**Foldable camera quadcopter: product brief**

**Who and why**
- A hobby brand sells small camera drones through online shops and retail chains, which compare prices every season.
- Its buyers are beginners who want to carry a drone in a jacket pocket and film with a phone.

**Volume and cost**
- 100,000 a year
- At most 24 dollars ex works, packed with one battery

**Size and mass**
- Folded: within 165 × 165 × 45 mm
- Open, propellers turning: within 370 × 370 mm
- Ready to fly: at most 180 g

**Flight**
- 15 minutes of hover per charge
- Full thrust at least 1.6 times the weight at the battery's nominal voltage
- Holds height and place indoors, without satellites
- Seen from below at dusk
- One button on top cuts the motors, whatever the software does

**Camera**
- 720p video to a phone
- Set by hand anywhere from level to straight down, and stays there
- No visible shake in hover

**Battery**
- Changed without tools
- Charges outside the drone from any 5 V USB-C source within 3.5 hours

**Life and handling**
- Ten drops of 0.5 m, feet first, onto a hard floor
- 2,000 folds, with the arms held both open and folded
- 50 flying hours without a motor change
- The owner changes a propeller with one small screwdriver
- Flown and charged dry, at 0 to 40 °C

**Look**
- Grey body with a black front, so that the pilot can tell the heading
- Colours must survive scratches

**Open**
- Processes and suppliers are for the design team to propose.

The designer's answer:

## What the brief asks of each rotor

I estimate 140 g, but adding up the pieces comes nearer 160 g, so I size with 160 g.

- **Hover:** 0.16 kg × 9.81 / 4 = 0.39 N a rotor.
- **Full thrust:** up to 0.9 N a rotor on a full battery.
- **Drop:** 0.16 × 9.81 × 0.5 m = 0.78 J, or 0.2 J a foot. The belly sits 6 mm above the floor, so the arms can bend that far before it helps.

## Choices that set the layout

| Choice | Alternative at the brief's limits | Why it loses |
|---|---|---|
| Arms fold in the horizontal plane | Fold up or down | At 90° the arm stands 63 mm off its hinge. Folded flat over the body, 32 + 24 = 56 mm. The limit is 45 mm. |
| 148 mm propellers | 100 mm | Induced power rises by about 148/100, which cuts the estimated 19 minutes to about 13. |
| Brushless motors, direct drive | Brushed motors with gears | Small brushes seldom last 50 hours. |
| One lithium cell | Two in series | 5 V must be stepped up and the cells balanced, which costs parts. |
| Two hands of arm | Four different arms | Two more arm tools and two more strip tools. |
| Pieces moulded in their colour | Painted shells | Paint scratches and adds an operation. |

A vertical fold axis also means that neither thrust nor landing turns the arm about its hinge.

The rotors stand on a 180 mm square. Neighbouring propellers clear each other by 32 mm, and the swept span is 328 mm.

## Making four arms fit beside one waist

The fold axes lie 47.7 mm from the centre line and 57.3 mm ahead of and behind the middle. Each motor is 53.4 mm from its axis. If all arms folded by the same 115°, front and rear motors would land 10 mm apart, and their pods are 19.2 mm across. So the front arms fold 115° and the rear ones 135°. The centres then lie 20.9 mm apart, which leaves 1.7 mm between pods.

With its blades laid along the body, the drone measures about 149 × 146 × 40 mm.

## Holding an arm open

The fold joint resists the motor's reaction of at most 8.4 N·mm. An acetal finger presses a V nose into a 60° groove with about 2.5 N. With friction of 0.2, 2.5 N × 2.95 × 6.2 mm = 46 N·mm. That is five times the need, and still over twice if creep halves the acetal's force. The arm lets go at 90 N·mm, or 1.7 N at the motor, which is easy by hand. Every arm has three grooves: open, 115° and 135°. One arm therefore serves rear left and front right, and its mirror image serves the other corners.

The knuckle turns on a journal, half of it moulded in each shell, with a screw through it. A squeezed O-ring takes up the end play.

## A hollow arm that must still land

Five wires must pass through the arm, so it is a channel closed by a strip. Seven pairs of tight keys and two screws make the two bend as one box. On a rigid root I estimate 12.7 N/mm at the foot, so the drop gives about 70 N. At mid-arm the box is 12.5 × 7.3 mm with 1.1 mm walls: 70 N × 33 mm / 80 mm³ = 29 MPa, and ABS yields at about 40 MPa. That leaves out the corners at the keys and a landing on fewer than four feet, so its strength isn't shown. These and the root, cut by the wires' window, are to be worked out, then tested. The shells give as well. At an estimated 4.5 N/mm, a rear foot carries 27 N when the belly touches down. By then it has absorbed 27 × 6 / 2 = 81 N·mm of its 0.2 J. The belly takes over half the drop, and the hull's stress from that is still to be calculated.

## Rotor, motor and battery

| | Hover | Full, 3.7 V | Motor |
|---|---|---|---|
| Speed | 5,200 rpm | 7,200 rpm | 3,200 rpm/V |
| Torque | 3.5 N·mm | 6.6 N·mm | 6 rated, 8.4 peak |
| Thrust | 0.39 N | about 0.73 N | – |

Full throttle exceeds the continuous rating by a tenth, and on a full battery, at about 7.9 N·mm, by a third, so it is for bursts. How long the windings bear it is open, and the controllers need a matching time limit. The shaft runs in two 1.5 × 4 × 2 mm ball bearings. The blades pivot freely, open by spin and give way when they hit something. Two M1.6 screws through a clamp hold each pair.

A 1,500 mAh cell at about 3.8 A gives 1.5 × 0.8 / 3.8 = 0.32 h, or 19 minutes with a fifth in reserve. It sits in a cartridge with its own USB-C charger and slides in from the tail. At 0.67 A the charge takes 2.2 hours plus the tapering end. As the cell nears 4.2 V, that draws at least 0.67 × 4.2 / 5 = 0.56 A, and a basic USB-C port gives 0.5 A, so the charger needs an input limit. A thermistor permits charging only from 0 to 45 °C.

## A black front that carries load

The colour split cuts the body across the path of the front arms' load. Two belly screws tie the black front frame to lugs on the hull. Two more clamp a lug of each shoulder cover between front frame and top shell. Together they close the front into a tube.

## Pieces and processes

At 100,000 a year, moulding suits every plastic piece. Only the front frame's tool needs a slide, for the two nose screws; the others are shaped to open straight, which serves the cost aim.

| Pieces | Material | Process | What it asks |
|---|---|---|---|
| Shells, frame, covers, tray, surround, button | ABS | Injection moulding | Draft, 1.1 mm skins |
| Arms, strips, camera halves, battery case and lid | ABS | Injection moulding | Hollows open along the draw |
| Detent springs | Acetal | Injection moulding | Gate away from the finger |
| Blades, hub clamps | PA6 | Injection moulding | Tough in strikes |
| Feet, camera window | PC | Injection moulding | Feet pass the light |
| Battery pads, barometer foam | Foam | Die cutting | Flat outlines |
| Main, light and charger boards | FR4 | Etched and reflowed | Parts on standard faces |

Motors, camera, video and flow modules, cell, connectors, O-rings and 65 screws are bought.

## Wires, camera and stop button

Three motor wires and two light wires pass beside each journal. Folding winds 8 to 11 mm of them round its sleeve, out of a loop of about 15 mm.

The camera hangs on two trunnions. O-rings of 1 mm cord, squeezed into gaps of about 0.8 mm, hold it by friction. Its weight asks under 0.4 N·mm.

The top button works a flip-flop that opens the main switch, so no software lies between finger and motors.

## Assembly and service

1. Build the arms, camera, battery and boards as separate groups.
2. Screw the modules into the front frame, then add hull, tray and main board.
3. Drop in the arms, fit the detents and plug in the leads.
4. Add camera, button, covers and top shell, and drive the screws from below.
5. Fit the nose surround, blades and battery.

An arm has its own plugs, so it can be replaced without soldering.

## Check against the brief

| Target | Verdict |
|---|---|
| Folded 165 × 165 × 45 mm | Met: about 149 × 146 × 40 |
| Open 370 mm | Met: 328 |
| 180 g | Met by estimate: 140 to 160 g; to be weighed |
| 15 min hover | 19 min worked; to be tested |
| 1.6 × weight | 4 × 0.73 / 1.57 = 1.86; to be tested |
| Holds place indoors | Flow camera and barometer fitted; to be tested |
| Seen at dusk | A lit foot at each corner; to be tested |
| Button cuts motors | By the circuit, without software; to be tested |
| 720p, level to straight down | Met: 0 to 90°; hold to be tested |
| No visible shake | Open, weak spot: stiffen the rear corners, then test |
| Battery without tools | Met: the thumb lifts its latch with about 4 N |
| USB-C charge in 3.5 h | 2.2 h plus taper; open for 0.5 A ports until the input limit is set and the time reckoned; to be tested |
| Ten drops | Open: work out the stress in arms and hull, then test |
| 2,000 folds | To be tested, the wires above all |
| 50 motor hours | To be tested |
| Propeller change | Met: two screws |
| 0 to 40 °C | To be tested, above all whether the cell stays below 45 °C when charged at 40 °C |
| Grey and black, scratch-proof | Scratches: met, coloured throughout. Black front: open, as the camera's surround is grey; mould it black or ask the buyer |
| 24 dollars | Not costed: parts, tools and assembly must be added up; served by one cell, two arm hands, one slide and no paint |

The main weak spot is vibration. The rotors turn at 87 Hz in hover and up to 132 Hz. I estimate that a rear arm on its shell resonates near 103 Hz, inside that band, and a front arm near 64 Hz, which it passes on spin-up. This comes of thin, light shells, and stays open: well-balanced propellers help, but arm and shell together must become over (132/103)² = 1.6 times as stiff. As the arm gives too, that asks about 2.5 times from the shells' rear corners alone. The 65 screws also cost assembly time, the price of shells that carry load and still open for repair.

design.py (build123d, millimetres) builds the pieces and their assembly, and ends with product, the parts list, where each made piece names the folder of its shop programs. Its other words: bodies: what moves as one, the first standing still; joins: how the copies of a body hold; joints: a tree, each at 0 in the pose drawn; after: joints that move first; holds_by: the pair that keeps a setting, or hand, or load; stops: copies that meet at the end of a range; cables: drawn only; order: each copy with the way it comes from, and how far; show: about six seconds of the product at work; comes_out: pulls right out; bends: pressed aside as the other moves; limbs: a latch, tab or flap that bends as part of its piece; yearly: how many are made in a year; spec: the ratings, loads, sizes and flows of such a product; drives: what moves each axis; balances: it walks, flies, swims or balances. Part 1 of 3:

FILE: design.py
import functools
import math
from bisect import bisect

from build123d import *


# ---- Layout: the nose points to -y, +x is the drone's left
ROTOR_PITCH = 180
ARM_ANGLE = 35
SEAM_Z = 19.5  # where the upper and lower shells meet
WALL = 1.1
DRAFT, BOSS_DRAFT, LEAD_IN = 1, 0.7, 0.3
PIVOT_ALONG, PIVOT_ASIDE = 56.5, -2.5  # the fold axis on the arm's line; aside is positive away from the waist
FRONT_FOLD, REAR_FOLD = 115, 135
BLADE_ANGLE = 48
COS, SIN = math.cos(math.radians(ARM_ANGLE)), math.sin(math.radians(ARM_ANGLE))
ARM_ORIGIN = ROTOR_PITCH / 2 * (1 - SIN / COS)  # where the arms' lines cross the centre line
FRONT, REAR, UPPER, LOWER = -1, 1, 1, -1

# ---- Outer body. Rows: place along it, half width, top, bottom, and how full the section is above and below the seam (2 is an ellipse, 6 nearly square)
FUSELAGE = [(-90, 15, 29, 11, 2.2, 2.8), (-74, 17, 32, 9, 2.2, 2.8), (-62, 18.5, 34, 7.5, 2.2, 3), (-48, 20, 35.5, 6.5, 2.2, 3.5), (-28, 21.5, 37.3, 6, 2.2, 4),
            (-10, 22.5, 38, 6, 2.2, 4), (5, 22.5, 38, 6, 2.2, 4), (20, 22.5, 37.2, 6, 2.2, 4), (35, 22, 35.5, 6, 2.2, 4), (48, 21.5, 33.2, 6, 2.5, 4), (66, 21, 30.2, 6, 3.8, 4)]
SHOULDER = [(0, 11, 29.5, 11.5, 4.5, 4.5), (24, 10.5, 29.5, 11.5, 4.5, 4.5), (40, 10.2, 29, 12, 4.5, 4.5), (66, 9, 27.2, 13, 4.5, 4.5)]
WING = [(0, 24, 32, 10, 3.6, 3.6), (20, 20, 30.5, 10, 3.6, 3.6), (35, 16, 29, 11, 3.6, 3.6), (50, 12.3, 27.5, 12, 3.6, 3.6), (66, 8.5, 26, 13, 3.8, 3.8)]
FUSELAGE_ENDS = ((-72, 14), (55, 8))  # where each end starts to close, and over what length
SHOULDER_ENDS = ((24, 14), (58.5, 5.2))
WING_ENDS = ((26, 22), (59.5, 4.7))
SHOULDER_BLEND, WING_BLEND = 6, 6  # the higher, the tighter the fillet into the fuselage
BUTTON_Y, BUTTON_L, BUTTON_W = 5, 16, 8.5


def on_arm(along, aside, end):
    """The plan position of a point given along and beside the line of the left front or rear arm."""
    return along * COS - aside * SIN, end * (ARM_ORIGIN + along * SIN + aside * COS)


# The skin's ribs in plan: each rises from the rim, passes over its heel, and bends at its knee toward the crown.
RIBS = [((6, -86), (2, -75), (0.5, -46)), ((15, -82), (6, -72), (1.5, -44)), ((17, -68), (8, -63), (2.5, -41)), ((19, -58), (9, -52), (3.5, -38)),
        *((on_arm(*rim, FRONT), on_arm(*heel, FRONT), knee) for rim, heel, knee in [
            ((33, 13), (21, 7), (4, -35)), ((38, 10), (33, 4.5), (4.5, -33.5)), ((49, 10), (46, 4), (5, -32.5)), ((59, 9.5), (55, 3.8), (5.5, -31.5)),
            ((64, 8), (58, 2.8), (6.2, -30.5)), ((64, 0), (58.5, 0), (7, -29.5)), ((64, -8), (58, -2.8), (8, -28.5)), ((59, -9.5), (55, -3.8), (9.2, -27.5)),
            ((47, -10), (45, -4), (11, -25.5)), ((33, -11), (31, -5), (13, -22.5)), ((21, -12), (18, -6.5), (14, -18))]),
        ((23, -20), (14.5, -20), (13.5, -11)), ((23, -7), (13, -7), (12, -2)), ((23, 7), (13, 8), (12, 8)), ((28, 19), (17, 23), (13, 17)),
        *((on_arm(*rim, REAR), on_arm(*heel, REAR), knee) for rim, heel, knee in [
            ((35, -17), (32, -7), (13.5, 23)), ((49, -13), (46, -5), (12.5, 26.5)), ((59, -10), (55, -4), (11.2, 29)), ((64, -8), (58, -2.8), (10, 30.5)),
            ((64, 0), (58.5, 0), (9, 32)), ((64, 8), (58, 2.8), (8.2, 33.5)), ((59, 10), (55, 4), (7.4, 35)), ((48, 13), (45, 5), (6.4, 36)), ((36, 17), (32, 7), (5, 37))]),
        ((14, 62), (12, 51), (3.2, 37)), ((5, 62), (4, 52), (1, 37))]
WATERLINES = 22


def between(rows, place):
    """The sizes at a place, on a smooth curve through the rows."""
    place = min(max(place, rows[0][0]), rows[-1][0])
    k = min(bisect(rows, (place, math.inf)), len(rows) - 1) - 1
    before, a, b, after = rows[max(k - 1, 0)], rows[k], rows[k + 1], rows[min(k + 2, len(rows) - 1)]
    step = b[0] - a[0]
    t = (place - a[0]) / step
    return [(1 + 2 * t) * (1 - t) ** 2 * a[i] + t * t * (3 - 2 * t) * b[i]
            + step * t * (1 - t) * ((1 - t) * (b[i] - before[i]) / (b[0] - before[0]) - t * (after[i] - a[i]) / (after[0] - a[0])) for i in range(1, len(a))]


def share(rows, ends, along, aside, rise, side):
    """How far out a point lies in a body of rows: 0 on its axis, 1 on its surface."""
    half, top, bottom, *full = between(rows, along)
    power, high = (full[0], top - SEAM_Z) if side == UPPER else (full[1], SEAM_Z - bottom)
    past = max((ends[0][0] - along) / ends[0][1], (along - ends[1][0]) / ends[1][1], 0)
    plan = (abs(aside / half) ** 3.5 + past ** 3.5) ** (1 / 3.5)
    return (plan ** power + abs(rise / high) ** power) ** (1 / power) + plan * 0.03 * rise / half + 1e-9


def outward(point, side):
    """The same for the whole airframe: fuselage, wings and shoulders, blended into each other."""
    x, y, rise = point
    limbs = lambda rows, ends, end: [share(rows, ends, u * COS + (end * y - ARM_ORIGIN) * SIN, (end * y - ARM_ORIGIN) * COS - u * SIN, rise, side) for u in (x, -x)]
    blend = lambda shares, tight: sum(s ** -tight for s in shares) ** (-1 / tight)
    rear = blend([share(FUSELAGE, FUSELAGE_ENDS, y, x, rise, side), *limbs(WING, WING_ENDS, REAR)], WING_BLEND)
    return blend([rear, *limbs(SHOULDER, SHOULDER_ENDS, FRONT)], SHOULDER_BLEND)


def on_skin(start, way, side):
    """Where a ray from inside meets the skin, and the skin's normal there."""
    at = lambda far: [s + far * w for s, w in zip(start, way)]
    far = 1.0
    while outward(at(far + 2), side) < 1:
        far += 2
    for _ in range(4):
        here = outward(at(far + 1), side)
        far -= (here - 1) * 0.001 / (outward(at(far + 1.001), side) - here)
    x, y, rise = at(far + 1)
    normal = Vector(*(outward(p, side) - 1 for p in ((x + 0.001, y, rise), (x, y + 0.001, rise), (x, y, rise + 0.001))))
    return Vector(x, y, SEAM_Z + side * rise), Vector(normal.X, normal.Y, side * normal.Z).normalized()


def skin_z(x, y, side):
    return on_skin((x, y, 0), (0, 0, 1), side)[0].Z


@functools.cache
def waterlines(side):
    """Points and normals of the left half's waterlines, from the seam to the crown or the keel."""
    ribs = [[Vector(*p) for p in rib] for rib in RIBS]
    ribs = [[Vector(-p.X, p.Y) for p in ribs[0]], *ribs, [Vector(-p.X, p.Y) for p in ribs[-1]]]
    ribs = [[p * (1 - t) ** 2 / 2 + q * (0.5 + t - t * t) + r * t * t / 2 for p, q, r in zip(a, b, c)] for a, b, c in zip(ribs, ribs[1:], ribs[2:]) for t in (0.25, 0.75)]
    lines = [[] for _ in range(WATERLINES)]
    for k, (rim, heel, knee) in enumerate(ribs):
        out, turn = (rim - heel).normalized(), math.pi * (k + 0.5) / len(ribs)
        crown = Vector(3.2 * math.sin(turn), BUTTON_Y - 6 * math.cos(turn))
        for i, line in enumerate(lines):
            v = i / (WATERLINES - 1)
            lift, late = math.pi / 2 * math.sin(math.pi / 2 * min(v / 0.55, 1)), max(v - 0.15, 0) / 0.85
            w = late * late * 1.7 / (0.7 + late)
            start = heel * (1 - w) ** 3 + knee * 3 * w * (1 - w) + crown * w ** 3
            line.append(on_skin((start.X, start.Y, 0), (out.X * math.cos(lift), out.Y * math.cos(lift), math.sin(lift)), side))
    return lines


@functools.cache
def skin(side, depth=0.0):
    """The upper or lower outer body, lofted through its waterlines; with a depth, the smaller body that lies so far under the skin and reaches past the seam."""
    lines = [[point - normal * depth for point, normal in line] for line in waterlines(side)]
    for k, level in ((0, SEAM_Z - side * depth / 3), (-1, sum(p.Z for p in lines[-1]) / len(lines[-1]))):
        lines[k] = [Vector(p.X, p.Y, level) for p in lines[k]]
    loops = [line + [Vector(-p.X, p.Y, p.Z) for p in line[::-1]] for line in lines]
    return Solid.make_loft([Wire([Edge.make_spline(loop, periodic=True, parameters=list(range(len(loop) + 1)))]) for loop in loops])


# ---- Screws: 1.7 mm thread-forming in the plastics, M1.6 in the motors
PILOT_D, CLEAR_D, HEAD_ROOM_D = 1.3, 1.9, 3.6
BOSS_D, TOWER_D, SPIGOT = 3.6, 5.6, 1
HEAD_Z, PILOT_TOP = 17.3, 24.2  # head seat and pilot end of the shell screws
HULL_SCREWS = [(19.7, -4), (24, 56)]
FRAME_SCREW, CHEEK_SCREW = (14.8, -35), (15.4, -52.5)
TIP_SCREW = (-4.3, 10.1)  # from the fold axis

# ---- Fold joint, from the fold axis: a runs out along the arm, b away from the waist
KNUCKLE_R, KNUCKLE_HALF = 6.6, 4.45
JOURNAL_D, JOURNAL_PLAY, END_PLAY = 4.4, 0.2, 0.2
THRUST_D, PIVOT_HEAD_Z = 9.6, 14
PRELOAD_RING, PRELOAD_GAP = (4, 1.2), 0.96  # an O-ring, stretched onto the upper journal and squeezed by a fifth, holds each knuckle down on its pad
SLOT_HALF, SLOT_R, SLOT_B = 4.7, 4.2, 10.1
LUG_A, LUG_HALF = -0.7, 2.5
ROOT_B, ROOT_HALF = (-6.3, 9.8), 4.3  # the beam's sides and half depth at the knuckle
NECK_A, NECK_HALF_W, NECK_HALF = 40, 4.5, 3
MOTOR_A, MOTOR_B = ROTOR_PITCH / 2 / COS - PIVOT_ALONG, -PIVOT_ASIDE
BEAM_TAPER = math.degrees(math.atan2(MOTOR_B - NECK_HALF_W - ROOT_B[0], NECK_A - LUG_A))
STOP_D, STOP_REACH = 4.2, {FRONT: 8, REAR: 18}  # the post that stops the folded arm
DETENT_ANGLE, DETENT_Z, DETENT_H, DETENT_ROOT_H = 122, 21.7, 3.2, 6  # its middle plane, and its height at the nose and at the root
DETENT_PIN, DETENT_SCREW, DETENT_PIN_D = (6.8, 18), (13.5, 23), 2.2  # out from the axis and along the finger
DETENT_LINE = math.degrees(math.atan2(DETENT_SCREW[1] - DETENT_PIN[1], DETENT_SCREW[0] - DETENT_PIN[0]))

# ---- Outside details
SHOULDER_EDGE = [(27, -11.2), (22.6, -11.4), (20.3, -13.4), (18.4, -20), (17.2, -33), (15, -46), (12.8, -53.5), (10, -58.8), (7, -62.7), (5.4, -66.5), (5, -78)]
BELLY_EDGE = [(27, -11.2), (22.6, -11.6), (20, -14), (14, -16), (0, -16.5)]
PANEL_GAP = 0.1
NOSE_Y, NOSE_Z, NOSE_LEAN = -65.3, 17.2, 24  # the leaning face that the surround sits on
SLITS, SLIT_PITCH, SLIT_ANGLE, SLIT_FIRST, SLIT_L = 6, 4.6, 42, (17.5, 28.8), 16
SLIT_W = 1
HOLE_ROWS, HOLE_FIRST, HOLE_STEP, HOLE_PITCH, HOLE_FIELD, HOLE_D = 9, 25, 3, 3.3, (36.5, 14, 8.4), (2.2, 1.1)
BUTTON_PLAY, COLLAR_Z = 0.2, 36.2

# ---- Inside, all
PACK_W, PACK_Y, PACK_Z, PACK_PLAY = 33.2, (-13, 70), (8.6, 22.1), 0.3  # its end stands 7 out of the tail as a grip
OVERTRAVEL, END_WALL_Z = 0.4, 12.5  # the cartridge goes so far past its latch before it meets the bay's end wall
BAY_END, BAY_SIDE, PARTITION_Y = PACK_Y[0] - OVERTRAVEL, PACK_W / 2 + PACK_PLAY, (41, 57.5)
LATCH_Y, LATCH_W, NOTCH_Y, NOTCH_W = 55.7, 7, 58.1, 14
BELLY_SCREW, BELLY_HEAD_Z, BELLY_LUG_Z = (11.5, -19.6), 7.8, (10, 14.2)  # two screws draw the front frame onto lugs of the hull
FRAME_HEAD_Z, COVER_LUG_Z, COVER_LUG_D = 23.1, (24.2, 27.2), 4.2  # the frame screws clamp a lug of each shoulder cover between front frame and top shell
LUG_RIB_L, LUG_RIB_SPREAD, COVER_LAP_Z = 6.5, 30, 30  # two ribs carry each lug; those of a cover lap under the top shell's edge
GUIDE_YS, RAIL_X, RIB_T, STOUT_T = (6, PARTITION_Y[0]), 11, 1, 1.2
TRAY_Z, TRAY_T = PACK_Z[1] + PACK_PLAY, 1.1
TRAY_X, TRAY_Y = 17.4, (-29, 59.5)
TRAY_SCREWS = [(14.5, -26), (20.6, 22)]
MODULE_Z, FLOW_Y, FLOW_SCREW_X, FLOW_LENS_D = 12.5, -26, 7, 5.5
VIDEO_Y, VIDEO_SCREWS = -42.5, [(-8.6, -7), (8.6, 7)]
TILT_Y, TILT_Z, CAMERA_W, CAMERA_H, CAMERA_PLAY = -62.5, 17.2, 21.6, 16, 0.5
TRUNNION_D, SADDLE_X, SADDLE_T = 3, CAMERA_W / 2 + 0.85, 1.2
NOSE_SCREW_X, NOSE_SCREW_Z, NOSE_SCREW_Y, NOSE_PILOT_Y = 14.3, 13.8, -64.9, -58


def peg(at, root, tip, d, draft=DRAFT):
    """A round boss or core pin from its root height to its tip height, d across at the tip."""
    way = math.copysign(1, tip - root)
    plane = Plane((*at, root), x_dir=(1, 0, 0), z_dir=(0, 0, way))
    if not draft:
        return Solid.make_cylinder(d / 2, abs(tip - root), plane)
    return Solid.make_cone(d / 2 + abs(tip - root) * math.tan(math.radians(draft)), d / 2, abs(tip - root), plane)


def lead_in(at, mouth, inward, d):
    """The chamfer at the mouth of a hole of d that runs up (1) or down (-1)."""
    return peg(at, mouth - inward * 0.05, mouth + inward * (LEAD_IN + 0.05), d - 0.1, 45)


def pad(x, y, root, tip, draft=DRAFT):
    """A rib or pocket from its root height to its tip height, where it spans x and y."""
    grow = abs(tip - root) * math.tan(math.radians(draft))
    (x0, x1), (y0, y1) = sorted(x), sorted(y)
    return Solid.make_loft([Wire.make_polygon([(x0 - g, y0 - g, z), (x1 + g, y0 - g, z), (x1 + g, y1 + g, z), (x0 - g, y1 + g, z)]) for g, z in ((grow, root), (0, tip))], ruled=True)


def both(shapes):
    """Features of the left side with their twins on the right."""
    return [*shapes, *(s.mirror(Plane.YZ) for s in shapes)]


def turned(point, angle):
    return tuple(Vector(*point).rotate(Axis.Z, angle))[:2]


def at_pivot(point, end):
    return on_arm(PIVOT_ALONG + point[0], PIVOT_ASIDE + point[1], end)


def fold_of(end):
    return FRONT_FOLD if end == FRONT else REAR_FOLD


def arm_slot(end, side, grow=0.0):
    """The room that the left front or rear arm sweeps, and the notch that its lug stops in."""
    with BuildPart() as slot:
        with BuildSketch(Plane.YZ.rotated((0, 0, BEAM_TAPER - fold_of(end))).offset(-30)):
            with Locations((-KNUCKLE_R - 0.8 - grow, 0)):
                RectangleRounded(40, 2 * (SLOT_HALF + grow), SLOT_R, align=(Align.MIN, Align.CENTER))
        extrude(amount=66)
        with BuildSketch(Plane.YZ.offset(-40)):
            Polygon((SLOT_B + grow - side * 0.2, 8), (-40, 8), (-40, -8), (SLOT_B + grow + side * 0.2, -8), align=None)
        extrude(amount=54, mode=Mode.INTERSECT)
        add(pad((LUG_A - grow, 10), (SLOT_B - 1, 15), -LUG_HALF - grow, LUG_HALF + grow, 0))
    return in_corner(slot.part.moved(Pos(0, 0, SEAM_Z)), end)


def nose_y(z):
    return NOSE_Y - (z - NOSE_Z) * math.tan(math.radians(NOSE_LEAN))


def ahead_of_nose(half=23, bottom=2, top=42):
    with BuildPart() as ahead:
        with BuildSketch(Plane.YZ):
            Polygon((nose_y(bottom), bottom), (nose_y(top), top), (-100, top), (-100, bottom), align=None)
        extrude(amount=half, both=True)
    return ahead.part


def shoulder_zone(gap=0.0):
    """The plan of the left shoulder cover."""
    edge = [(x + gap, y - gap) for x, y in SHOULDER_EDGE]
    with BuildPart() as zone:
        with BuildSketch():
            with BuildLine():
                Spline(*edge)
                Polyline(edge[-1], (edge[-1][0], -92), (70, -92), (70, edge[0][1]), edge[0])
            make_face()
        extrude(amount=45, dir=(0, 0, 1))
    return zone.part


def frame_zone(gap=0.0):
    """The plan of the front frame."""
    edge = [(x, y - gap) for x, y in BELLY_EDGE + [(-x, y) for x, y in BELLY_EDGE[-2::-1]]]
    with BuildPart() as zone:
        with BuildSketch():
            with BuildLine():
                Spline(*edge)
                Polyline(edge[-1], (-70, edge[0][1]), (-70, -92), (70, -92), (70, edge[0][1]), edge[0])
            make_face()
        extrude(amount=45, dir=(0, 0, 1))
    return zone.part


def pack_mouth(side, grow=0.0):
    half = BAY_SIDE + grow
    return pad((-half, half), (52, 66), SEAM_Z - side, (PACK_Z[1] if side == UPPER else PACK_Z[0]) + side * (PACK_PLAY + grow))


def camera_bay():
    half = CAMERA_W / 2 + CAMERA_PLAY
    return pad((-half, half), (-80, TILT_Y + CAMERA_H / 2), 13, 5, BOSS_DRAFT)


def upper_boss(at):
    return peg(at, skin_z(*at, UPPER) + 2, SEAM_Z - 0.5, BOSS_D, BOSS_DRAFT)


def pilot(at, mouth=SEAM_Z - SPIGOT - 0.1, end=PILOT_TOP):
    return peg(at, mouth, end, PILOT_D - 0.04, BOSS_DRAFT)


def spigot(at, seam=SEAM_Z):
    return peg(at, seam + 0.3, seam - SPIGOT, BOSS_D - 0.2, 0)


def tower(at):
    return peg(at, 4, SEAM_Z + 0.5, TOWER_D, BOSS_DRAFT)


def screw_way(at, seat=HEAD_Z, socket=True, seam=SEAM_Z):
    """Counterbore, clearance hole and spigot socket for a screw driven from below."""
    ways = [peg(at, 4, seat, HEAD_ROOM_D, BOSS_DRAFT), peg(at, seam + 1, seat - 0.5, CLEAR_D, BOSS_DRAFT)]
    return ways + [peg(at, seam + 1, seam - SPIGOT, BOSS_D - 0.05, 0), lead_in(at, seam, -1, BOSS_D - 0.05)] * socket


def lug_ribs(at, toward, root, tip, length=LUG_RIB_L):
    """Two ribs that spread from a screw's lug toward the shell that carries it, at that angle from x."""
    return [pad((0, length), (-RIB_T / 2, RIB_T / 2), root, tip, BOSS_DRAFT).moved(Pos(*at) * Rot(0, 0, toward + way * LUG_RIB_SPREAD)) for way in (1, -1)]


def fold_stop(end):
    """Where the post stands that the folded arm's flank meets."""
    flank = (ROOT_B[0] - LUG_A * math.tan(math.radians(BEAM_TAPER))) * math.cos(math.radians(BEAM_TAPER))
    return at_pivot(turned((STOP_REACH[end], flank - STOP_D / 2 - 0.02), BEAM_TAPER - fold_of(end)), end)


def half_journal(axis, root, side):
    """One shell's half of the journal, with a lead-in at the seam."""
    return [peg(axis, root, SEAM_Z + side * 0.4, JOURNAL_D - 0.1, BOSS_DRAFT), peg(axis, SEAM_Z + side * 0.4, SEAM_Z - side * 0.2, JOURNAL_D - 1.3, 45)]


def in_corner(shape, end):
    """A feature that is built about the fold axis, set into the left front or rear corner."""
    placed = shape.moved(Pos(*at_pivot((0, 0), REAR)) * Rot(0, 0, ARM_ANGLE))
    return placed if end == REAR else placed.mirror(Plane.XZ)


def upper_pivot(end):
    """Half journal, thrust ring with the O-ring's recess, tip boss and half fold stop in a top shell, and their holes."""
    axis, tip, face = at_pivot((0, 0), end), at_pivot(TIP_SCREW, end), SEAM_Z + KNUCKLE_HALF + END_PLAY
    ring = peg(axis, face + 4, face, THRUST_D, 0) - peg(axis, face - 1, SEAM_Z + KNUCKLE_HALF + PRELOAD_GAP, THRUST_D - 2 * RIB_T, 0)
    inside = [ring, *half_journal(axis, face + 3, UPPER), upper_boss(tip), peg(fold_stop(end), face + 7, SEAM_Z - 0.5, STOP_D - 0.04, BOSS_DRAFT)]
    return inside, [pilot(axis, end=PILOT_TOP + 0.8), pilot(tip), peg(fold_stop(end), SEAM_Z - 1, face, STOP_D - 2 * WALL, BOSS_DRAFT)]


def lower_pivot(end):
    """Half journal, thrust pad, tip tower and fold stop in a lower shell; the detent's ribbed pillars, which stand above the seam; and their holes."""
    axis, tip, stop, face = at_pivot((0, 0), end), at_pivot(TIP_SCREW, end), fold_stop(end), SEAM_Z - KNUCKLE_HALF
    pin, screw = (at_pivot(turned(p, DETENT_ANGLE), end) for p in (DETENT_PIN, DETENT_SCREW))
    pin_seat, screw_seat = DETENT_Z - DETENT_ROOT_H / 2, DETENT_Z - DETENT_H / 2
    floor = lambda at: skin_z(*at, LOWER) + WALL * 0.7
    inside = [peg(axis, 10, face, THRUST_D, 0), *half_journal(axis, face - 1, LOWER), tower(tip), peg(stop, 10, SEAM_Z + 0.5, STOP_D - 0.04, BOSS_DRAFT)]
    inside += [in_corner(pad((-RIB_T / 2, RIB_T / 2), (way, way * 3.6), 8, pin_seat - 0.5, BOSS_DRAFT).moved(Rot(0, 0, DETENT_ANGLE) * Pos(*at) * Rot(0, 0, DETENT_LINE)), end)
               for at, way in ((DETENT_PIN, -1), (DETENT_SCREW, 1))]
    if end == REAR:  # the rib that the open arm's lug meets; in front, the side wall does this
        inside.append(in_corner(pad((TIP_SCREW[0] + 2.2, LUG_A - 0.04), (TIP_SCREW[1] - 0.2, TIP_SCREW[1] + 1), 10, SEAM_Z + 0.5, BOSS_DRAFT), end))
    pillars = [peg(pin, floor(pin), pin_seat, DETENT_PIN_D + 1, BOSS_DRAFT), peg(pin, pin_seat, DETENT_Z + 1.5, DETENT_PIN_D - 0.04, 0.5), peg(screw, floor(screw), screw_seat, BOSS_D, BOSS_DRAFT)]
    return inside, pillars, [*screw_way(axis, PIVOT_HEAD_Z, False), *screw_way(tip, socket=False), pilot(screw, screw_seat + 1, screw_seat - 6), peg(stop, SEAM_Z + 1, face, STOP_D - 2 * WALL, BOSS_DRAFT)]


def tray_boss(at):
    """A tray boss from below the skin, the part of it that stands free in the shell, and its pilot."""
    boss = peg(at, 4, TRAY_Z, BOSS_D, 0.55)
    return boss, boss.split(Plane.XY.offset(MODULE_Z), Keep.TOP), pilot(at, TRAY_Z + 1, TRAY_Z - 6.5)


def make_top_shell():
    pivot, pivot_pilots = upper_pivot(REAR)
    frame_boss = peg(FRAME_SCREW, skin_z(*FRAME_SCREW, UPPER) + 2, COVER_LUG_Z[1], BOSS_D, BOSS_DRAFT)
    with BuildPart() as collar:
        with BuildSketch(Plane.XY.offset(COLLAR_Z)):
            with Locations((0, BUTTON_Y)):
                SlotOverall(BUTTON_L + 2.6, BUTTON_W + 2.6, rotation=90)
        extrude(amount=3)
    with BuildPart() as room:
        add(skin(UPPER, WALL))
        add([*both([arm_slot(REAR, UPPER)]), pack_mouth(UPPER)])
        add([*both([*pivot, *map(upper_boss, HULL_SCREWS), frame_boss]), collar.part], mode=Mode.SUBTRACT)
    with BuildPart() as shell:
        add(skin(UPPER))
        add(room.part, mode=Mode.SUBTRACT)
        add(both([shoulder_zone()]), mode=Mode.SUBTRACT)
        add(ahead_of_nose(), mode=Mode.SUBTRACT)
        add(both([spigot(at) for at in HULL_SCREWS]))
        add(both([*pivot_pilots, *map(pilot, HULL_SCREWS), pilot(FRAME_SCREW, COVER_LUG_Z[1] - 0.1, COVER_LUG_Z[1] + 4.2)]), mode=Mode.SUBTRACT)
        # Button opening and vent slits
        with BuildSketch(Plane.XY.offset(PILOT_TOP + 2)):
            with Locations((0, BUTTON_Y)):
                SlotOverall(BUTTON_L + 2 * BUTTON_PLAY, BUTTON_W + 2 * BUTTON_PLAY, rotation=90)
            for hand in (1, -1):
                for k in range(SLITS):
                    with Locations((hand * (SLIT_FIRST[0] - max(k - 3, 0) * 0.8), SLIT_FIRST[1] + k * SLIT_PITCH)):
                        SlotOverall(SLIT_L - max(k - 2, 0) * 1.5, SLIT_W, rotation=hand * SLIT_ANGLE)
        extrude(amount=14, mode=Mode.SUBTRACT)
    return shell.part


@functools.cache
def make_left_shoulder():
    pivot, pivot_pilots = upper_pivot(FRONT)
    saddle = (SADDLE_X + 0.02, SADDLE_X + SADDLE_T)
    ribs, rib_ends = (lug_ribs(FRAME_SCREW, 0, 34, COVER_LUG_Z[0], length) for length in (LUG_RIB_L, BOSS_D))
    with BuildPart() as room:
        add(skin(UPPER, WALL))
        add(arm_slot(FRONT, UPPER))
        add([*pivot, *ribs, upper_boss(CHEEK_SCREW), pad(saddle, (TILT_Y - 2.4, TILT_Y + 2.4), 34, SEAM_Z - 0.5, BOSS_DRAFT)], mode=Mode.SUBTRACT)
    with BuildPart() as cover:
        add(skin(UPPER))
        add(room.part, mode=Mode.SUBTRACT)
        add(shoulder_zone(PANEL_GAP), mode=Mode.INTERSECT)
        add(ahead_of_nose(), mode=Mode.SUBTRACT)
        # Spigot, and the tongue that keeps the camera's trunnion in its saddle
        add([spigot(CHEEK_SCREW), pad((saddle[0] + 0.1, saddle[1] - 0.1), (TILT_Y - 1.4, TILT_Y + 1.4), SEAM_Z + 0.3, TILT_Z + TRUNNION_D / 2 + 0.1, 0)])
        add([*pivot_pilots, pilot(CHEEK_SCREW)], mode=Mode.SUBTRACT)
        # The lug under the top shell's boss
        add([peg(FRAME_SCREW, *COVER_LUG_Z[::-1], COVER_LUG_D, BOSS_DRAFT), *(rib.split(Plane.XY.offset(COVER_LAP_Z), Keep.BOTTOM) for rib in rib_ends)])
        add([peg(FRAME_SCREW, COVER_LAP_Z + 0.1, COVER_LUG_Z[1], BOSS_D + 0.3), peg(FRAME_SCREW, COVER_LUG_Z[0] - 1, COVER_LUG_Z[1] + 0.1, CLEAR_D, BOSS_DRAFT)], mode=Mode.SUBTRACT)
        # Staggered perforation, finer toward its edge
        with BuildSketch(Plane.XY.offset(SEAM_Z + 4)):
            for row in range(HOLE_ROWS):
                for k in range(-3, 3):
                    along, aside = HOLE_FIRST + row * HOLE_STEP, (k + 0.5 + row % 2 / 2) * HOLE_PITCH
                    out = math.hypot((along - HOLE_FIELD[0]) / HOLE_FIELD[1], aside / HOLE_FIELD[2])
                    if out < 1 and abs(aside) < 7:
                        with Locations(on_arm(along, aside, FRONT)):
                            Circle(round(HOLE_D[0] + (HOLE_D[1] - HOLE_D[0]) * out, 1) / 2)
        extrude(amount=12, mode=Mode.SUBTRACT)
    return cover.part


def other_hand(piece, plane=Plane.XZ):
    with BuildPart() as twin:
        add(piece.mirror(plane))
    return twin.part


def make_right_shoulder():
    return other_hand(make_left_shoulder(), Plane.YZ)


def make_hull():
    pivot, pillars, pivot_holes = lower_pivot(REAR)
    boss_foot, boss, boss_pilot = tray_boss(TRAY_SCREWS[1])
    rails = [pad((RAIL_X, RAIL_X + RIB_T), (BAY_END - 0.5, 56), 4, PACK_Z[0] - 0.05)]
    guides = [pad((BAY_SIDE - 0.05, BAY_SIDE + 5), (y, y + RIB_T), 4, SEAM_Z - 2, BOSS_DRAFT) for y in GUIDE_YS]
    # The partition keeps the rear arm's wires out of the bay; the end wall stops the cartridge, its buttresses carry the battery header, and its ribs the lugs for the front frame
    partition = pad((BAY_SIDE + 0.1, BAY_SIDE + 0.1 + STOUT_T), (PARTITION_Y[0] + 0.5, PARTITION_Y[1]), 4, SEAM_Z + 0.5, BOSS_DRAFT)
    end_wall = pad((-RAIL_X - 4.5, RAIL_X + 4.5), (BAY_END - RIB_T, BAY_END - 0.05), 4, END_WALL_Z, BOSS_DRAFT)
    buttress = pad((3.5, 3.5 + RIB_T), (BAY_END - 2.8, BAY_END - 0.5), 4, END_WALL_Z, BOSS_DRAFT)
    ribs = lug_ribs(BELLY_SCREW, 90, 4, END_WALL_Z)
    with BuildPart() as room:
        add(skin(LOWER, WALL))
        add([*both([arm_slot(REAR, LOWER)]), pack_mouth(LOWER)])
        add([*both([*pivot, *map(tower, HULL_SCREWS), boss_foot, *rails, *guides, partition, buttress, *ribs]), end_wall], mode=Mode.SUBTRACT)
    with BuildPart() as hull:
        add(skin(LOWER))
        add(room.part, mode=Mode.SUBTRACT)
        add(frame_zone(), mode=Mode.SUBTRACT)
        add(both([*pillars, boss, peg(BELLY_SCREW, *BELLY_LUG_Z, BOSS_D, BOSS_DRAFT), *(rib.split(Plane.XY.offset(BELLY_LUG_Z[0]), Keep.TOP) for rib in ribs), spigot(BELLY_SCREW, BELLY_LUG_Z[0])]))
        add(both([*pivot_holes, boss_pilot, pilot(BELLY_SCREW, BELLY_LUG_Z[0] - SPIGOT - 0.1, BELLY_LUG_Z[1] - 1), *(way for at in HULL_SCREWS for way in screw_way(at))]), mode=Mode.SUBTRACT)
        # Window for the battery's latch, and the finger notch behind it
        with BuildSketch():
            with Locations((0, LATCH_Y + 0.05)):
                RectangleRounded(LATCH_W + 1, 4.4, 0.5, align=(Align.CENTER, Align.MAX))
            with Locations((0, NOTCH_Y)):
                RectangleRounded(NOTCH_W, 10, 1.5, align=(Align.CENTER, Align.MIN))
        extrude(amount=PACK_Z[0] + 1, mode=Mode.SUBTRACT)
    return hull.part


def nose_pilots(reach=-70):
    return both([Solid.make_cylinder(PILOT_D / 2, NOSE_PILOT_Y - reach, Plane((NOSE_SCREW_X, NOSE_PILOT_Y, NOSE_SCREW_Z), z_dir=(0, -1, 0)))])


def nose_lands(play=0.0):
    """Square seats for the nose screws, which stand out from the surround's back and enter the frame."""
    low = NOSE_SCREW_Z - 1.2
    return both([pad((NOSE_SCREW_X - 1.25 - play, NOSE_SCREW_X + 1.8 + play), (NOSE_SCREW_Y - 20 * play, nose_y(low + 0.1)), low - play, NOSE_SCREW_Z + 2 + play, 0)])


def module_screws():
    return [(-FLOW_SCREW_X, FLOW_Y), (FLOW_SCREW_X, FLOW_Y), *((x, VIDEO_Y + y) for x, y in VIDEO_SCREWS)]


def tip_notch(grow=0.0):
    """The front tip screw's counterbore runs out through the shoulder's side."""
    half = HEAD_ROOM_D / 2 + 0.05 + grow
    return pad((-half, half), (-4, 0), 4, HEAD_Z + grow, BOSS_DRAFT).moved(Pos(*at_pivot(TIP_SCREW, FRONT)) * Rot(0, 0, -ARM_ANGLE))


def make_front_frame():
    pivot, pillars, pivot_holes = lower_pivot(FRONT)
    boss_foot, boss, boss_pilot = tray_boss(TRAY_SCREWS[0])
    tall_tower, low_tower = (peg(at, 4, top, TOWER_D, BOSS_DRAFT) for at, top in ((FRAME_SCREW, COVER_LUG_Z[0]), (BELLY_SCREW, BELLY_LUG_Z[0])))
    ways = [*screw_way(CHEEK_SCREW), *screw_way(FRAME_SCREW, FRAME_HEAD_Z, False, COVER_LUG_Z[0]), *screw_way(BELLY_SCREW, BELLY_HEAD_Z, True, BELLY_LUG_Z[0])]
    saddle = pad((SADDLE_X, SADDLE_X + SADDLE_T), (-70, TILT_Y + 3.4), 4, SEAM_Z + 0.5, BOSS_DRAFT)
    nose_boss = pad((SADDLE_X + 0.6, 20), (-70, NOSE_PILOT_Y + 1), 4, NOSE_SCREW_Z + 1.6, BOSS_DRAFT)
    tilt_stop = pad((-5, 5), (TILT_Y + CAMERA_H / 2 - 0.2, TILT_Y + CAMERA_H / 2 + 1.3), 4, 11.5)
    with BuildPart() as room:
        add(skin(LOWER, WALL))
        add(both([arm_slot(FRONT, LOWER)]))
        add([*both([*pivot, tower(CHEEK_SCREW), tall_tower, low_tower, boss_foot, saddle, nose_boss]), tilt_stop, *(peg(at, 4, MODULE_Z, BOSS_D) for at in module_screws())], mode=Mode.SUBTRACT)
    with BuildPart() as frame:
        add(skin(LOWER))
        add(room.part, mode=Mode.SUBTRACT)
        add(frame_zone(PANEL_GAP), mode=Mode.INTERSECT)
        add([ahead_of_nose(), camera_bay()], mode=Mode.SUBTRACT)
        add(both([*pillars, boss, tall_tower.split(Plane.XY.offset(MODULE_Z), Keep.TOP)]))
        add(both([*pivot_holes, tip_notch(), boss_pilot, *ways]), mode=Mode.SUBTRACT)
        add([*nose_lands(0.1), *nose_pilots(), *(pilot(at, MODULE_Z + 1, MODULE_Z - 4.7) for at in module_screws())], mode=Mode.SUBTRACT)
        # Saddles for the camera's trunnions
        with BuildSketch(Plane.YZ):
            with Locations((TILT_Y, TILT_Z + 3)):
                SlotCenterToCenter(6, TRUNNION_D + 0.15, rotation=90)
        extrude(amount=SADDLE_X + SADDLE_T + 0.5, both=True, mode=Mode.SUBTRACT)
        # Flow camera's port and the video module's vents
        with BuildSketch():
            with Locations((0, FLOW_Y)):
                Circle(FLOW_LENS_D / 2 + 0.25)
            with Locations((0, VIDEO_Y)), GridLocations(3, 0, 4, 1):
                SlotOverall(13, 1.2, rotation=90)
        extrude(amount=MODULE_Z, mode=Mode.SUBTRACT)
    return frame.part


# ---- Nose surround. Rows: ahead of the leaning face, half width, top, bottom
SURROUND = [(0, 18.5, 33, 7.9), (1.2, 18.3, 32.8, 8.2), (2.3, 17.5, 32.1, 9.4), (3.3, 15.7, 30.8, 12.4), (4.4, 12.5, 28.6, 16.5), (5.2, 8, 25.2, 20)]
SURROUND_FULL, CAMERA_R = (2.2, 3), 4.4
SURROUND_TAB_Z = 29.4


def surround_body(wall=0.0):
    rows = [(ahead, half - wall, top - wall, bottom + wall) for ahead, half, top, bottom in SURROUND]
    if wall:
        rows = [(-1, *rows[0][1:]), *((ahead - wall * k / 5, *sizes) for k, (ahead, *sizes) in enumerate(rows) if k)]
    sections = []
    for ahead, half, top, bottom in rows:
        mid, points = bottom + 0.46 * (top - bottom), []
        for k in range(32):
            c, s = math.cos(math.pi * (k + 0.5) / 16 - math.pi / 2), math.sin(math.pi * (k + 0.5) / 16 - math.pi / 2)
            power, high = (SURROUND_FULL[0], top - mid) if s > 0 else (SURROUND_FULL[1], mid - bottom)
            far = (abs(c) ** power + abs(s) ** power) ** (-1 / power)
            points.append((half * far * c, nose_y(mid + high * far * s) - ahead, mid + high * far * s))
        sections.append(Wire([Edge.make_spline(points, periodic=True, parameters=list(range(33)))]))
    return Solid.make_loft(sections)


def camera_opening(grow=0.0):
    with BuildPart() as opening:
        with BuildSketch(Plane.XZ.offset(-TILT_Y - 6)):
            with Locations((0, TILT_Z + CAMERA_H / 2 + CAMERA_PLAY + 0.2 + grow)):
                RectangleRounded(CAMERA_W + 2 * (CAMERA_PLAY + 0.2 + grow), 30, CAMERA_R + grow, align=(Align.CENTER, Align.MAX))
        extrude(amount=22, taper=0.6)
    return opening.part


def along_y(x, z, start, end, d, draft=0.0):
    return peg((0, 0), start, end, d, draft).moved(Pos(x, 0, z) * Rot(-90, 0, 0))


def make_nose_surround():
    with BuildPart() as room:
        add(surround_body(WALL))
        add([camera_opening(1.1), *both([along_y(NOSE_SCREW_X, NOSE_SCREW_Z, -72, -58, TOWER_D, BOSS_DRAFT)])], mode=Mode.SUBTRACT)
    with BuildPart() as surround:
        add(surround_body())
        add([room.part, camera_opening()], mode=Mode.SUBTRACT)
        # Tab under the top shell's tip, and the pad that the level camera stops on
        add(pad((-3.5, 3.5), (nose_y(SURROUND_TAB_Z) - 3.2, nose_y(SURROUND_TAB_Z) + 1.6), SURROUND_TAB_Z, SURROUND_TAB_Z + 1.1, 0))
        add(pad((-2, 2), (TILT_Y - 9, TILT_Y - 7.2), TILT_Z + CAMERA_H / 2 - 0.22, TILT_Z + CAMERA_H / 2 + 1, 0))
        add(nose_lands())
        add(both([along_y(NOSE_SCREW_X, NOSE_SCREW_Z, -72, NOSE_SCREW_Y, HEAD_ROOM_D - 0.2), along_y(NOSE_SCREW_X, NOSE_SCREW_Z, -70, -60, CLEAR_D)]), mode=Mode.SUBTRACT)
    return surround.part


# ---- Arm, built about its fold axis; "A" is the hand of the rear left and front right corners
POD_R, POD_Z, POD_WEB_Z = 9.6, (15, 25.4), (21.2, 22.4)
ARM_WALL, KNUCKLE_WALL = 1.1, 1.9
FLARE = [(2, 0.05, 0.2), (3.3, 0.25, 0.9), (4.3, 0.6, 2), (5.3, 1.15, 2.5), (6.3, 1.7, 2.6)]  # into the pod: past the neck, wider, higher
LUG_B, LUG_L = 11.4, 19
SLEEVE_D, WINDOW_Z = 6.6, 20  # the wires wrap round the sleeve, under the knuckle's rim
WINDOW = (80, 155 + REAR_FOLD)  # their window ends beyond their lane even when the arm is folded, and so shows in the slot
GROOVE_DEPTH, GROOVE_ANGLE = 0.75, 60
STRIP_SCREWS, STRIP_PLAY = [((10, 0.3), 17, 5), ((30, 0.9), 17.4, 4)], 0.1  # place, head seat and length
KEYS, KEY_L, KEY_W, KEY_GRIP = (4.5, 15, 18.5, 25.5, 35, 38.5, 42), 1.2, 1, 0.04  # ribs that are tight in the strip's notches, so that arm and strip bend as one box
MOTOR_HOLES_D, MOTOR_CLEAR_D = 9, 1.8
LEAD_SLOT, LEAD_SLOT_R = (2.8, 7), 6  # passes the motor's plug
HOOK_R, HOOK_T, HOOK_W, HOOK_BARB, HOOK_RAMP = 6.6, 1, 3, 0.45, 60
LIGHT_D, LIGHT_Z, LIGHT_T, LIGHT_PADS = 12.4, 16.1, 0.8, (-3.6, 1.1)
RELIEF_SIZE, RELIEF_AT = (4.4, 5.4, 3), (22, 4.7)
PHASE_D, LIGHT_WIRE_D = 0.9, 0.5  # AWG 24 and AWG 32 with thin insulation
FOOT_PROFILE = [(3.7, 0), (5.7, 12.8), (6.6, POD_Z[0])]
MOTOR = (MOTOR_A, MOTOR_B)


def beam_at(a):
    """The beam's two sides and its half depth at a."""
    t = (a - LUG_A) / (NECK_A - LUG_A)
    return [root + (neck - root) * t for root, neck in zip((*ROOT_B, ROOT_HALF), (MOTOR_B - NECK_HALF_W, MOTOR_B + NECK_HALF_W, NECK_HALF))]


def beam_section(a, b0, b1, low, high, radii, lean=0.02):
    """A rounded section across the arm, widest at the seam."""
    with BuildSketch(Plane.YZ.offset(a)) as section:
        Polygon((b1, SEAM_Z), (b1 - lean * (high - SEAM_Z), high), (b0 + lean * (high - SEAM_Z), high), (b0, SEAM_Z),
                (b0 + abs(lean) * (SEAM_Z - low), low), (b1 - abs(lean) * (SEAM_Z - low), low), align=None)
        fillet(section.vertices().sort_by(Axis.Y)[-2:], radii[0])
        fillet(section.vertices().sort_by(Axis.Y)[:2], radii[1])
    return section.sketch.wire()


def channel_top(a):
    return min(SEAM_Z + beam_at(a)[2] - ARM_WALL, 22.5)


def channel(grow=0.0):
    """The wire way under the beam."""
    sections = []
    for a, lean in ((LUG_A + ARM_WALL - grow, -0.01), (MOTOR_A - POD_R + 3, 0.01)):
        b0, b1, _ = beam_at(a)
        b0, b1, top = b0 + ARM_WALL - grow, b1 - ARM_WALL + grow, channel_top(a) + grow
        sections.append(Wire.make_polygon([(a + lean * (top - z), b, z) for b, z in ((b0 - 0.1, 13), (b1 + 0.1, 13), (b1, top - 0.7), (b1 - 0.7, top), (b0 + 0.7, top), (b0, top - 0.7))]))
    return Solid.make_loft(sections, ruled=True)


def wire_window(grow=0.0):
    with BuildPart() as window:
        with BuildSketch(Plane.XY.offset(13)):
            Polygon((0, 0), (8.4 / math.tan(math.radians(WINDOW[0])), 8.4 + grow), (-8, 8.4 + grow), (-12, 0), (-6, -10), turned((11, 0), WINDOW[1] + 6 + 10 * grow), align=None)
        extrude(amount=WINDOW_Z + grow - 13, taper=0.7)
    return window.part


def strip_under(a):
    return SEAM_Z - beam_at(a)[2] + 0.05


def keys(grow=0.0):
    """The ribs on both side walls; with grow, the notches that they take."""
    spans = [(a, beam_at(a)[k] + way * 0.5, beam_at(a)[k] + way * (ARM_WALL + KEY_W + grow)) for a in KEYS for k, way in ((0, 1), (1, -1))]
    if grow:
        return [pad((a - (KEY_L - KEY_GRIP) / 2, a + (KEY_L - KEY_GRIP) / 2), b, 13, SEAM_Z, 0) for a, *b in spans]
    return [pad((a - KEY_L / 2, a + KEY_L / 2), b, channel_top(a) + 0.2, strip_under(a) + 0.1, 0.5) for a, *b in spans]


def turned_part(points, at=(0, 0), round_off=()):
    """A body of revolution about z through (radius, height) points; round_off gives (corner, radius) pairs."""
    with BuildPart() as body:
        with BuildSketch(Plane.XZ) as profile:
            Polygon(*points, align=None)
            for corner, radius in round_off:
                fillet(profile.vertices().sort_by_distance((*corner, 0))[0], radius)
        revolve(axis=Axis.Z)
    return body.part.moved(Pos(*at))


def round_motor(radius, *angles):
    return [tuple(Vector(*MOTOR) + Vector(*turned((radius, 0), angle)))[:2] for angle in angles]

@functools.cache
def make_arm_a():
    low, high = SEAM_Z - KNUCKLE_HALF, SEAM_Z + KNUCKLE_HALF
    neck, bore, inner = beam_at(NECK_A), (JOURNAL_D + JOURNAL_PLAY) / 2, POD_R - ARM_WALL
    sections = [beam_section(LUG_A, *ROOT_B, SEAM_Z - ROOT_HALF, SEAM_Z + ROOT_HALF, (2.2, 0.9))]
    sections += [beam_section(NECK_A + past, neck[0] - wide, neck[1] + wide, SEAM_Z - NECK_HALF - up * 0.45, SEAM_Z + NECK_HALF + up, (1.8 + up, 0.9 + up))
                 for past, wide, up in [(0, 0, 0), *FLARE]]
    knuckle = [(KNUCKLE_R - 0.08, low), (KNUCKLE_R, SEAM_Z), (KNUCKLE_R - 0.08, high)]
    pod = [(POD_R - 0.09, POD_Z[0]), (POD_R, SEAM_Z), (POD_R - 0.1, POD_Z[1])]
    with BuildPart() as arm:
        add(Solid.make_loft(sections, ruled=True))
        # Lug that stops the open arm
        with BuildSketch(Plane.XY.offset(SEAM_Z)):
            Polygon((LUG_A, ROOT_B[1] - 0.8), (LUG_L, beam_at(LUG_L)[1] - 0.8), (LUG_L, beam_at(LUG_L)[1] - 0.2), (5, LUG_B), (LUG_A, LUG_B), align=None)
        extrude(amount=LUG_HALF - 0.1, both=True)
        with BuildSketch(Plane.XZ):  # draft on the root face
            Polygon((LUG_A + 0.01, SEAM_Z), (LUG_A + 0.07, high + 1), (LUG_A - 1, high + 1), (LUG_A - 1, low - 1), (LUG_A + 0.07, low - 1), align=None)
        extrude(amount=LUG_B + 1, both=True, mode=Mode.SUBTRACT)
        add(turned_part([(0, low), *knuckle, (0, high)], round_off=[(knuckle[0], 0.5), (knuckle[2], 0.9)]))
        add(turned_part([(0, POD_Z[0]), *pod, (0, POD_Z[1])], MOTOR, [(pod[0], 0.7)]))
        # Hollow from below
        add([channel(), wire_window(), peg((0, 0), 13, high - 1.2, 2 * (KNUCKLE_R - KNUCKLE_WALL), BOSS_DRAFT), peg(MOTOR, 13, POD_WEB_Z[0], 2 * inner - 0.1, BOSS_DRAFT)], mode=Mode.SUBTRACT)
        add(peg(MOTOR, POD_Z[1] + 1, POD_WEB_Z[1], 2 * inner - 0.1), mode=Mode.SUBTRACT)
        add([peg((0, 0), high - 0.6, low + ARM_WALL + 0.05, SLEEVE_D, BOSS_DRAFT), *(peg(at, channel_top(at[0]) + 0.3, seat + 1, BOSS_D) for at, seat, _ in STRIP_SCREWS), *keys()])
        # A round post ends the wall at the wires' window
        add(peg(turned((KNUCKLE_R - KNUCKLE_WALL / 2 - 0.1, 0), WINDOW[1] + 6), WINDOW_Z + 0.3, low + 0.2, KNUCKLE_WALL - 0.3, BOSS_DRAFT))
        # Two pegs that keep the light board down, and four seats that take the foot's landing load
        add([peg(at, POD_WEB_Z[0] + 0.5, LIGHT_Z + LIGHT_T + 0.15, 1.4) for at in round_motor(5.3, 62, -62)])
        add([peg(at, POD_WEB_Z[0] + 0.5, LIGHT_Z, 1.8) for at in round_motor(inner - 0.5, 38, -38, 122, -122)])
        add([peg((0, 0), high + 1, SEAM_Z, 2 * bore - 0.08, BOSS_DRAFT), peg((0, 0), 13, SEAM_Z, 2 * bore - 0.08, BOSS_DRAFT), *(pilot(at, seat, seat + length + 0.5) for at, seat, length in STRIP_SCREWS)], mode=Mode.SUBTRACT)
        add([lead_in((0, 0), high, -1, 2 * bore), lead_in((0, 0), low + ARM_WALL + 0.05, 1, 2 * bore)], mode=Mode.SUBTRACT)
        # The web's holes for the shaft, motor screws, leads and the foot's hooks
        with BuildSketch(Plane.XY.offset(POD_WEB_Z[0] - 0.2)):
            with Locations(MOTOR):
                Circle(2.1)
                with PolarLocations(MOTOR_HOLES_D / 2, 3):
                    Circle(MOTOR_CLEAR_D / 2)
                with Locations((-LEAD_SLOT_R, 0)):
                    RectangleRounded(*LEAD_SLOT, 0.8)
                with PolarLocations(HOOK_R + HOOK_T + 0.05, 2, 90):
                    Rectangle(1.7, HOOK_W + 0.4, align=(Align.MAX, Align.CENTER))
        extrude(amount=2, mode=Mode.SUBTRACT)
        # Detent grooves: open, and folded as a front or a rear arm
        with BuildSketch(Plane.XY.offset(SEAM_Z)):
            for fold in (0, FRONT_FOLD, REAR_FOLD):
                with PolarLocations(KNUCKLE_R - GROOVE_DEPTH, 1, DETENT_ANGLE + fold):
                    Polygon((0, -0.1), (1.2, -groove_half(1.2)), (1.2, groove_half(1.2)), (0, 0.1), align=None)
        extrude(amount=KNUCKLE_HALF + 1, both=True, taper=-0.6, mode=Mode.SUBTRACT)
    return arm.part


def groove_half(height):
    return 0.1 + height * math.tan(math.radians(GROOVE_ANGLE / 2))


def make_arm_b():
    return other_hand(make_arm_a())


def strip_line():
    """The strip's underside along the arm."""
    return [(-7, SEAM_Z - KNUCKLE_HALF), (5.5, SEAM_Z - KNUCKLE_HALF), *((a, strip_under(a)) for a in (7.5, MOTOR_A - POD_R + 3))]


@functools.cache
def make_strip_a():
    under = strip_line()
    start, end = LUG_A + ARM_WALL + STRIP_PLAY, under[-1][0]
    with BuildPart() as strip:
        with BuildSketch(Plane.XZ):
            Polygon(*under, *((a, z + ARM_WALL) for a, z in under[::-1]), align=None)
        extrude(amount=12, both=True)
        with BuildSketch():
            # The floor of the knuckle, out to its rim under the wires' window
            Polygon((0, 0), *(turned((12, 0), angle) for angle in (WINDOW[0], 150, 220, WINDOW[1] - 6)), align=None)
            Circle(KNUCKLE_R - 0.1, mode=Mode.INTERSECT)
            Circle(KNUCKLE_R - KNUCKLE_WALL - STRIP_PLAY)
            Polygon(*((a, beam_at(a)[k] + way * (ARM_WALL + STRIP_PLAY)) for a, k, way in ((start, 0, 1), (end, 0, 1), (end, 1, -1), (start, 1, -1))), align=None)
            with Locations(turned((KNUCKLE_R - KNUCKLE_WALL / 2 - 0.1, 0), WINDOW[1] + 6)):
                Circle(KNUCKLE_WALL / 2, mode=Mode.SUBTRACT)
            with Locations(MOTOR):
                Circle(POD_R - ARM_WALL + 0.05, mode=Mode.SUBTRACT)
        extrude(amount=SEAM_Z, mode=Mode.INTERSECT)
        add([peg(at, strip_under(at[0]) + 0.5, seat + 1, TOWER_D - 0.2) for at, seat, _ in STRIP_SCREWS])
        add([peg((0, 0), 13, 18, JOURNAL_D + JOURNAL_PLAY, 0), *keys(STRIP_PLAY), *(way for at, seat, _ in STRIP_SCREWS for way in screw_way(at, seat, False))], mode=Mode.SUBTRACT)
    return strip.part


def make_strip_b():
    return other_hand(make_strip_a())


def make_wire_sleeve():
    """A slit strain-relief sleeve, as it lies squeezed between the strip and the roof of the wire way; the arm's five wires are pressed in through the slit."""
    with BuildPart() as sleeve:
        with BuildSketch(Plane.YZ):
            RectangleRounded(*RELIEF_SIZE[:2], 1.6)
            RectangleRounded(PHASE_D + LIGHT_WIRE_D + 0.2, 3 * PHASE_D + 0.2, 0.4, mode=Mode.SUBTRACT)
            Rectangle(0.2, RELIEF_SIZE[1], align=(Align.CENTER, Align.MAX), mode=Mode.SUBTRACT)
        extrude(amount=RELIEF_SIZE[2] / 2, both=True)
    return sleeve.part


# The detent's finger gives 3.5 N/mm: 2.5 N seated and 4.6 N as it lifts out, so an arm leaves its seat at 45 N mm and lets go at 90, both ways
FINGER_L, FINGER_T, FINGER_ROOT, FINGER_PRELOAD = 16, 1.6, 4.8, 0.8  # the root's inner face lies so near the axis that the arm's push along the finger doesn't bend it


@functools.cache
def make_detent():
    """A spring finger with a V nose, built about the fold axis with its nose on +x, and drawn unbent."""
    inner, bottom, play = KNUCKLE_R + 0.15 - FINGER_PRELOAD, KNUCKLE_R - GROOVE_DEPTH - FINGER_PRELOAD, 0.05
    face = lambda y: inner + (FINGER_ROOT - inner) * y / FINGER_L
    tip, heel = groove_half(0.15), groove_half(inner - bottom)
    take_up = Vector(*turned((0, play), DETENT_LINE))  # both holes lie against their pins on the side that the preload presses
    with BuildPart() as detent:
        with BuildSketch() as plan:
            Polygon((inner, -heel), (inner + 1.2, -heel), (face(4) + FINGER_T, 4), (face(DETENT_PIN[1]) + FINGER_T, DETENT_PIN[1]), (face(DETENT_PIN[1]), DETENT_PIN[1]),
                    (face(heel), heel), (bottom + 0.15, tip), (bottom + 0.15, -tip), align=None)
            with Locations(DETENT_PIN):
                Circle(DETENT_PIN_D / 2 + 1.3)
            fillet(plan.vertices().filter_by(lambda v: FINGER_L - 1 < v.Y < FINGER_L + 1), 0.8)
        extrude(amount=DETENT_ROOT_H / 2, both=True)
        # It grows higher toward its root, for an even stress
        with BuildSketch(Plane.YZ):
            side = [(-2, DETENT_H / 2), (4, DETENT_H / 2), (FINGER_L - 1, DETENT_ROOT_H / 2), (30, DETENT_ROOT_H / 2)]
            Polygon(*((y, -z) for y, z in side), *side[::-1], align=None)
        extrude(amount=12, mode=Mode.INTERSECT)
        with BuildSketch():
            SlotCenterPoint((Vector(DETENT_PIN) + Vector(DETENT_SCREW)) / 2, DETENT_SCREW, DETENT_PIN_D + 1.8)
        extrude(amount=DETENT_H / 2, both=True)
        with BuildSketch():
            with Locations(Vector(DETENT_PIN) - take_up):
                Circle(DETENT_PIN_D / 2 + play)
            with Locations(Vector(DETENT_SCREW) + take_up):
                Circle(CLEAR_D / 2 - play)
        extrude(amount=DETENT_ROOT_H, both=True, mode=Mode.SUBTRACT)
    return detent.part


def make_foot():
    (tip_r, _), knee, (top_r, top) = FOOT_PROFILE
    flange_r, catch = POD_R - ARM_WALL - 0.15, POD_WEB_Z[1]
    profile = [(0, 0), *FOOT_PROFILE, (flange_r, top), (flange_r, LIGHT_Z - LEAD_IN), (flange_r - LEAD_IN, LIGHT_Z), (top_r - 1.3, LIGHT_Z), (knee[0] - 1.1, knee[1] + 0.2), (tip_r - 0.95, 1.1), (0, 1.1)]
    with BuildPart() as foot:
        add(turned_part(profile, round_off=[((tip_r, 0), 0.9), (knee, 4)]))
        # Two snap hooks, with notches under their barbs; their steep ramp holds a skidding landing, and lets a hand lever the foot off
        with BuildSketch():
            with PolarLocations(HOOK_R + HOOK_T, 2, 90):
                Rectangle(3, HOOK_W + 0.4, align=(Align.MIN, Align.CENTER))
        extrude(amount=LIGHT_Z + 1, mode=Mode.SUBTRACT)
        with BuildSketch(Plane.YZ):
            for way in (1, -1):
                hook = [(HOOK_R - 0.1, LIGHT_Z), (HOOK_R + HOOK_T, LIGHT_Z), (HOOK_R + HOOK_T, catch), (HOOK_R + HOOK_T + HOOK_BARB, catch + HOOK_BARB / math.tan(math.radians(HOOK_RAMP))),
                        (HOOK_R + HOOK_T + HOOK_BARB, catch + 0.8), (HOOK_R + 0.7, catch + 2.2), (HOOK_R + 0.05, catch + 2.2)]
                Polygon(*[(way * r, z) for r, z in hook][::way], align=None)
        extrude(amount=HOOK_W / 2, both=True)
        # Three pips that centre the light board
        add([peg(turned((LIGHT_D / 2 + 0.8, 0), angle), LIGHT_Z, LIGHT_Z + 1, 1.4) for angle in (0, 140, 220)])
    return foot.part


def make_light_board():
    with BuildPart() as board:
        with BuildSketch():
            Circle(LIGHT_D / 2)
        extrude(amount=LIGHT_T)
    return board.part


# ---- Motor, a bought 1503 outrunner, built about the middle of its mounting face
BELL_R, BELL_Z, SHAFT_D, SHAFT_TOP = 9.15, (3.3, 10.8), 1.5, 16
STATOR_R, STATOR_Z, SLOTS, MAGNETS, TUBE_D = 7.6, (4.4, 7.4), 9, 12, 5
BEARING_D, BEARING_H, BEARING_ZS, BASE_R, BASE_H = 4, 2, (0.3, 6.4), 5.9, 2.6
BLADE_PIVOT, HUB_Z, HUB_T, EYE_D, SLEEVE_OUT = 4.8, 3.6, 1.7, 6.6, 4.2


def make_motor_base():
    with BuildPart() as base:
        add(turned_part([(BEARING_D / 2, 0), (BASE_R, 0), (BASE_R, BASE_H), (TUBE_D / 2 + 0.5, BASE_H), (TUBE_D / 2 + 0.5, STATOR_Z[0]), (TUBE_D / 2, STATOR_Z[0]),
                         (TUBE_D / 2, BEARING_ZS[1] + BEARING_H), (BEARING_D / 2, BEARING_ZS[1] + BEARING_H), (BEARING_D / 2, BEARING_ZS[1]), (1.6, BEARING_ZS[1]),
                         (1.6, BEARING_ZS[0] + BEARING_H), (BEARING_D / 2, BEARING_ZS[0] + BEARING_H)]))
        with BuildSketch():
            with PolarLocations(MOTOR_HOLES_D / 2, 3):
                Circle(0.8)
            with Locations((-5.6, 0)):
                Rectangle(3.6, 3.6)
        extrude(amount=BASE_H, mode=Mode.SUBTRACT)
    return base.part


def make_motor_stator():
    with BuildPart() as stator:
        with BuildSketch(Plane.XY.offset(STATOR_Z[0])):
            Circle(STATOR_R)
            Circle(STATOR_R - 0.6, mode=Mode.SUBTRACT)
            with PolarLocations(STATOR_R, SLOTS):
                Rectangle(2, 1.1, mode=Mode.SUBTRACT)
            Circle(TUBE_D / 2 + 1.2)
            Circle(TUBE_D / 2, mode=Mode.SUBTRACT)
        extrude(amount=STATOR_Z[1] - STATOR_Z[0])
        for k in range(SLOTS):  # the coils
            with BuildSketch(Plane.YZ.rotated((0, 0, 180 + 360 * k / SLOTS)).offset(TUBE_D / 2 + 0.9)):
                with Locations((0, sum(STATOR_Z) / 2)):
                    RectangleRounded(2.3, 4.8, 0.9)
            extrude(amount=3.7)
    return stator.part


def make_motor_bearing():
    with BuildPart() as bearing:
        with BuildSketch():
            Circle(BEARING_D / 2)
            Circle(SHAFT_D / 2, mode=Mode.SUBTRACT)
        extrude(amount=BEARING_H)
    return bearing.part
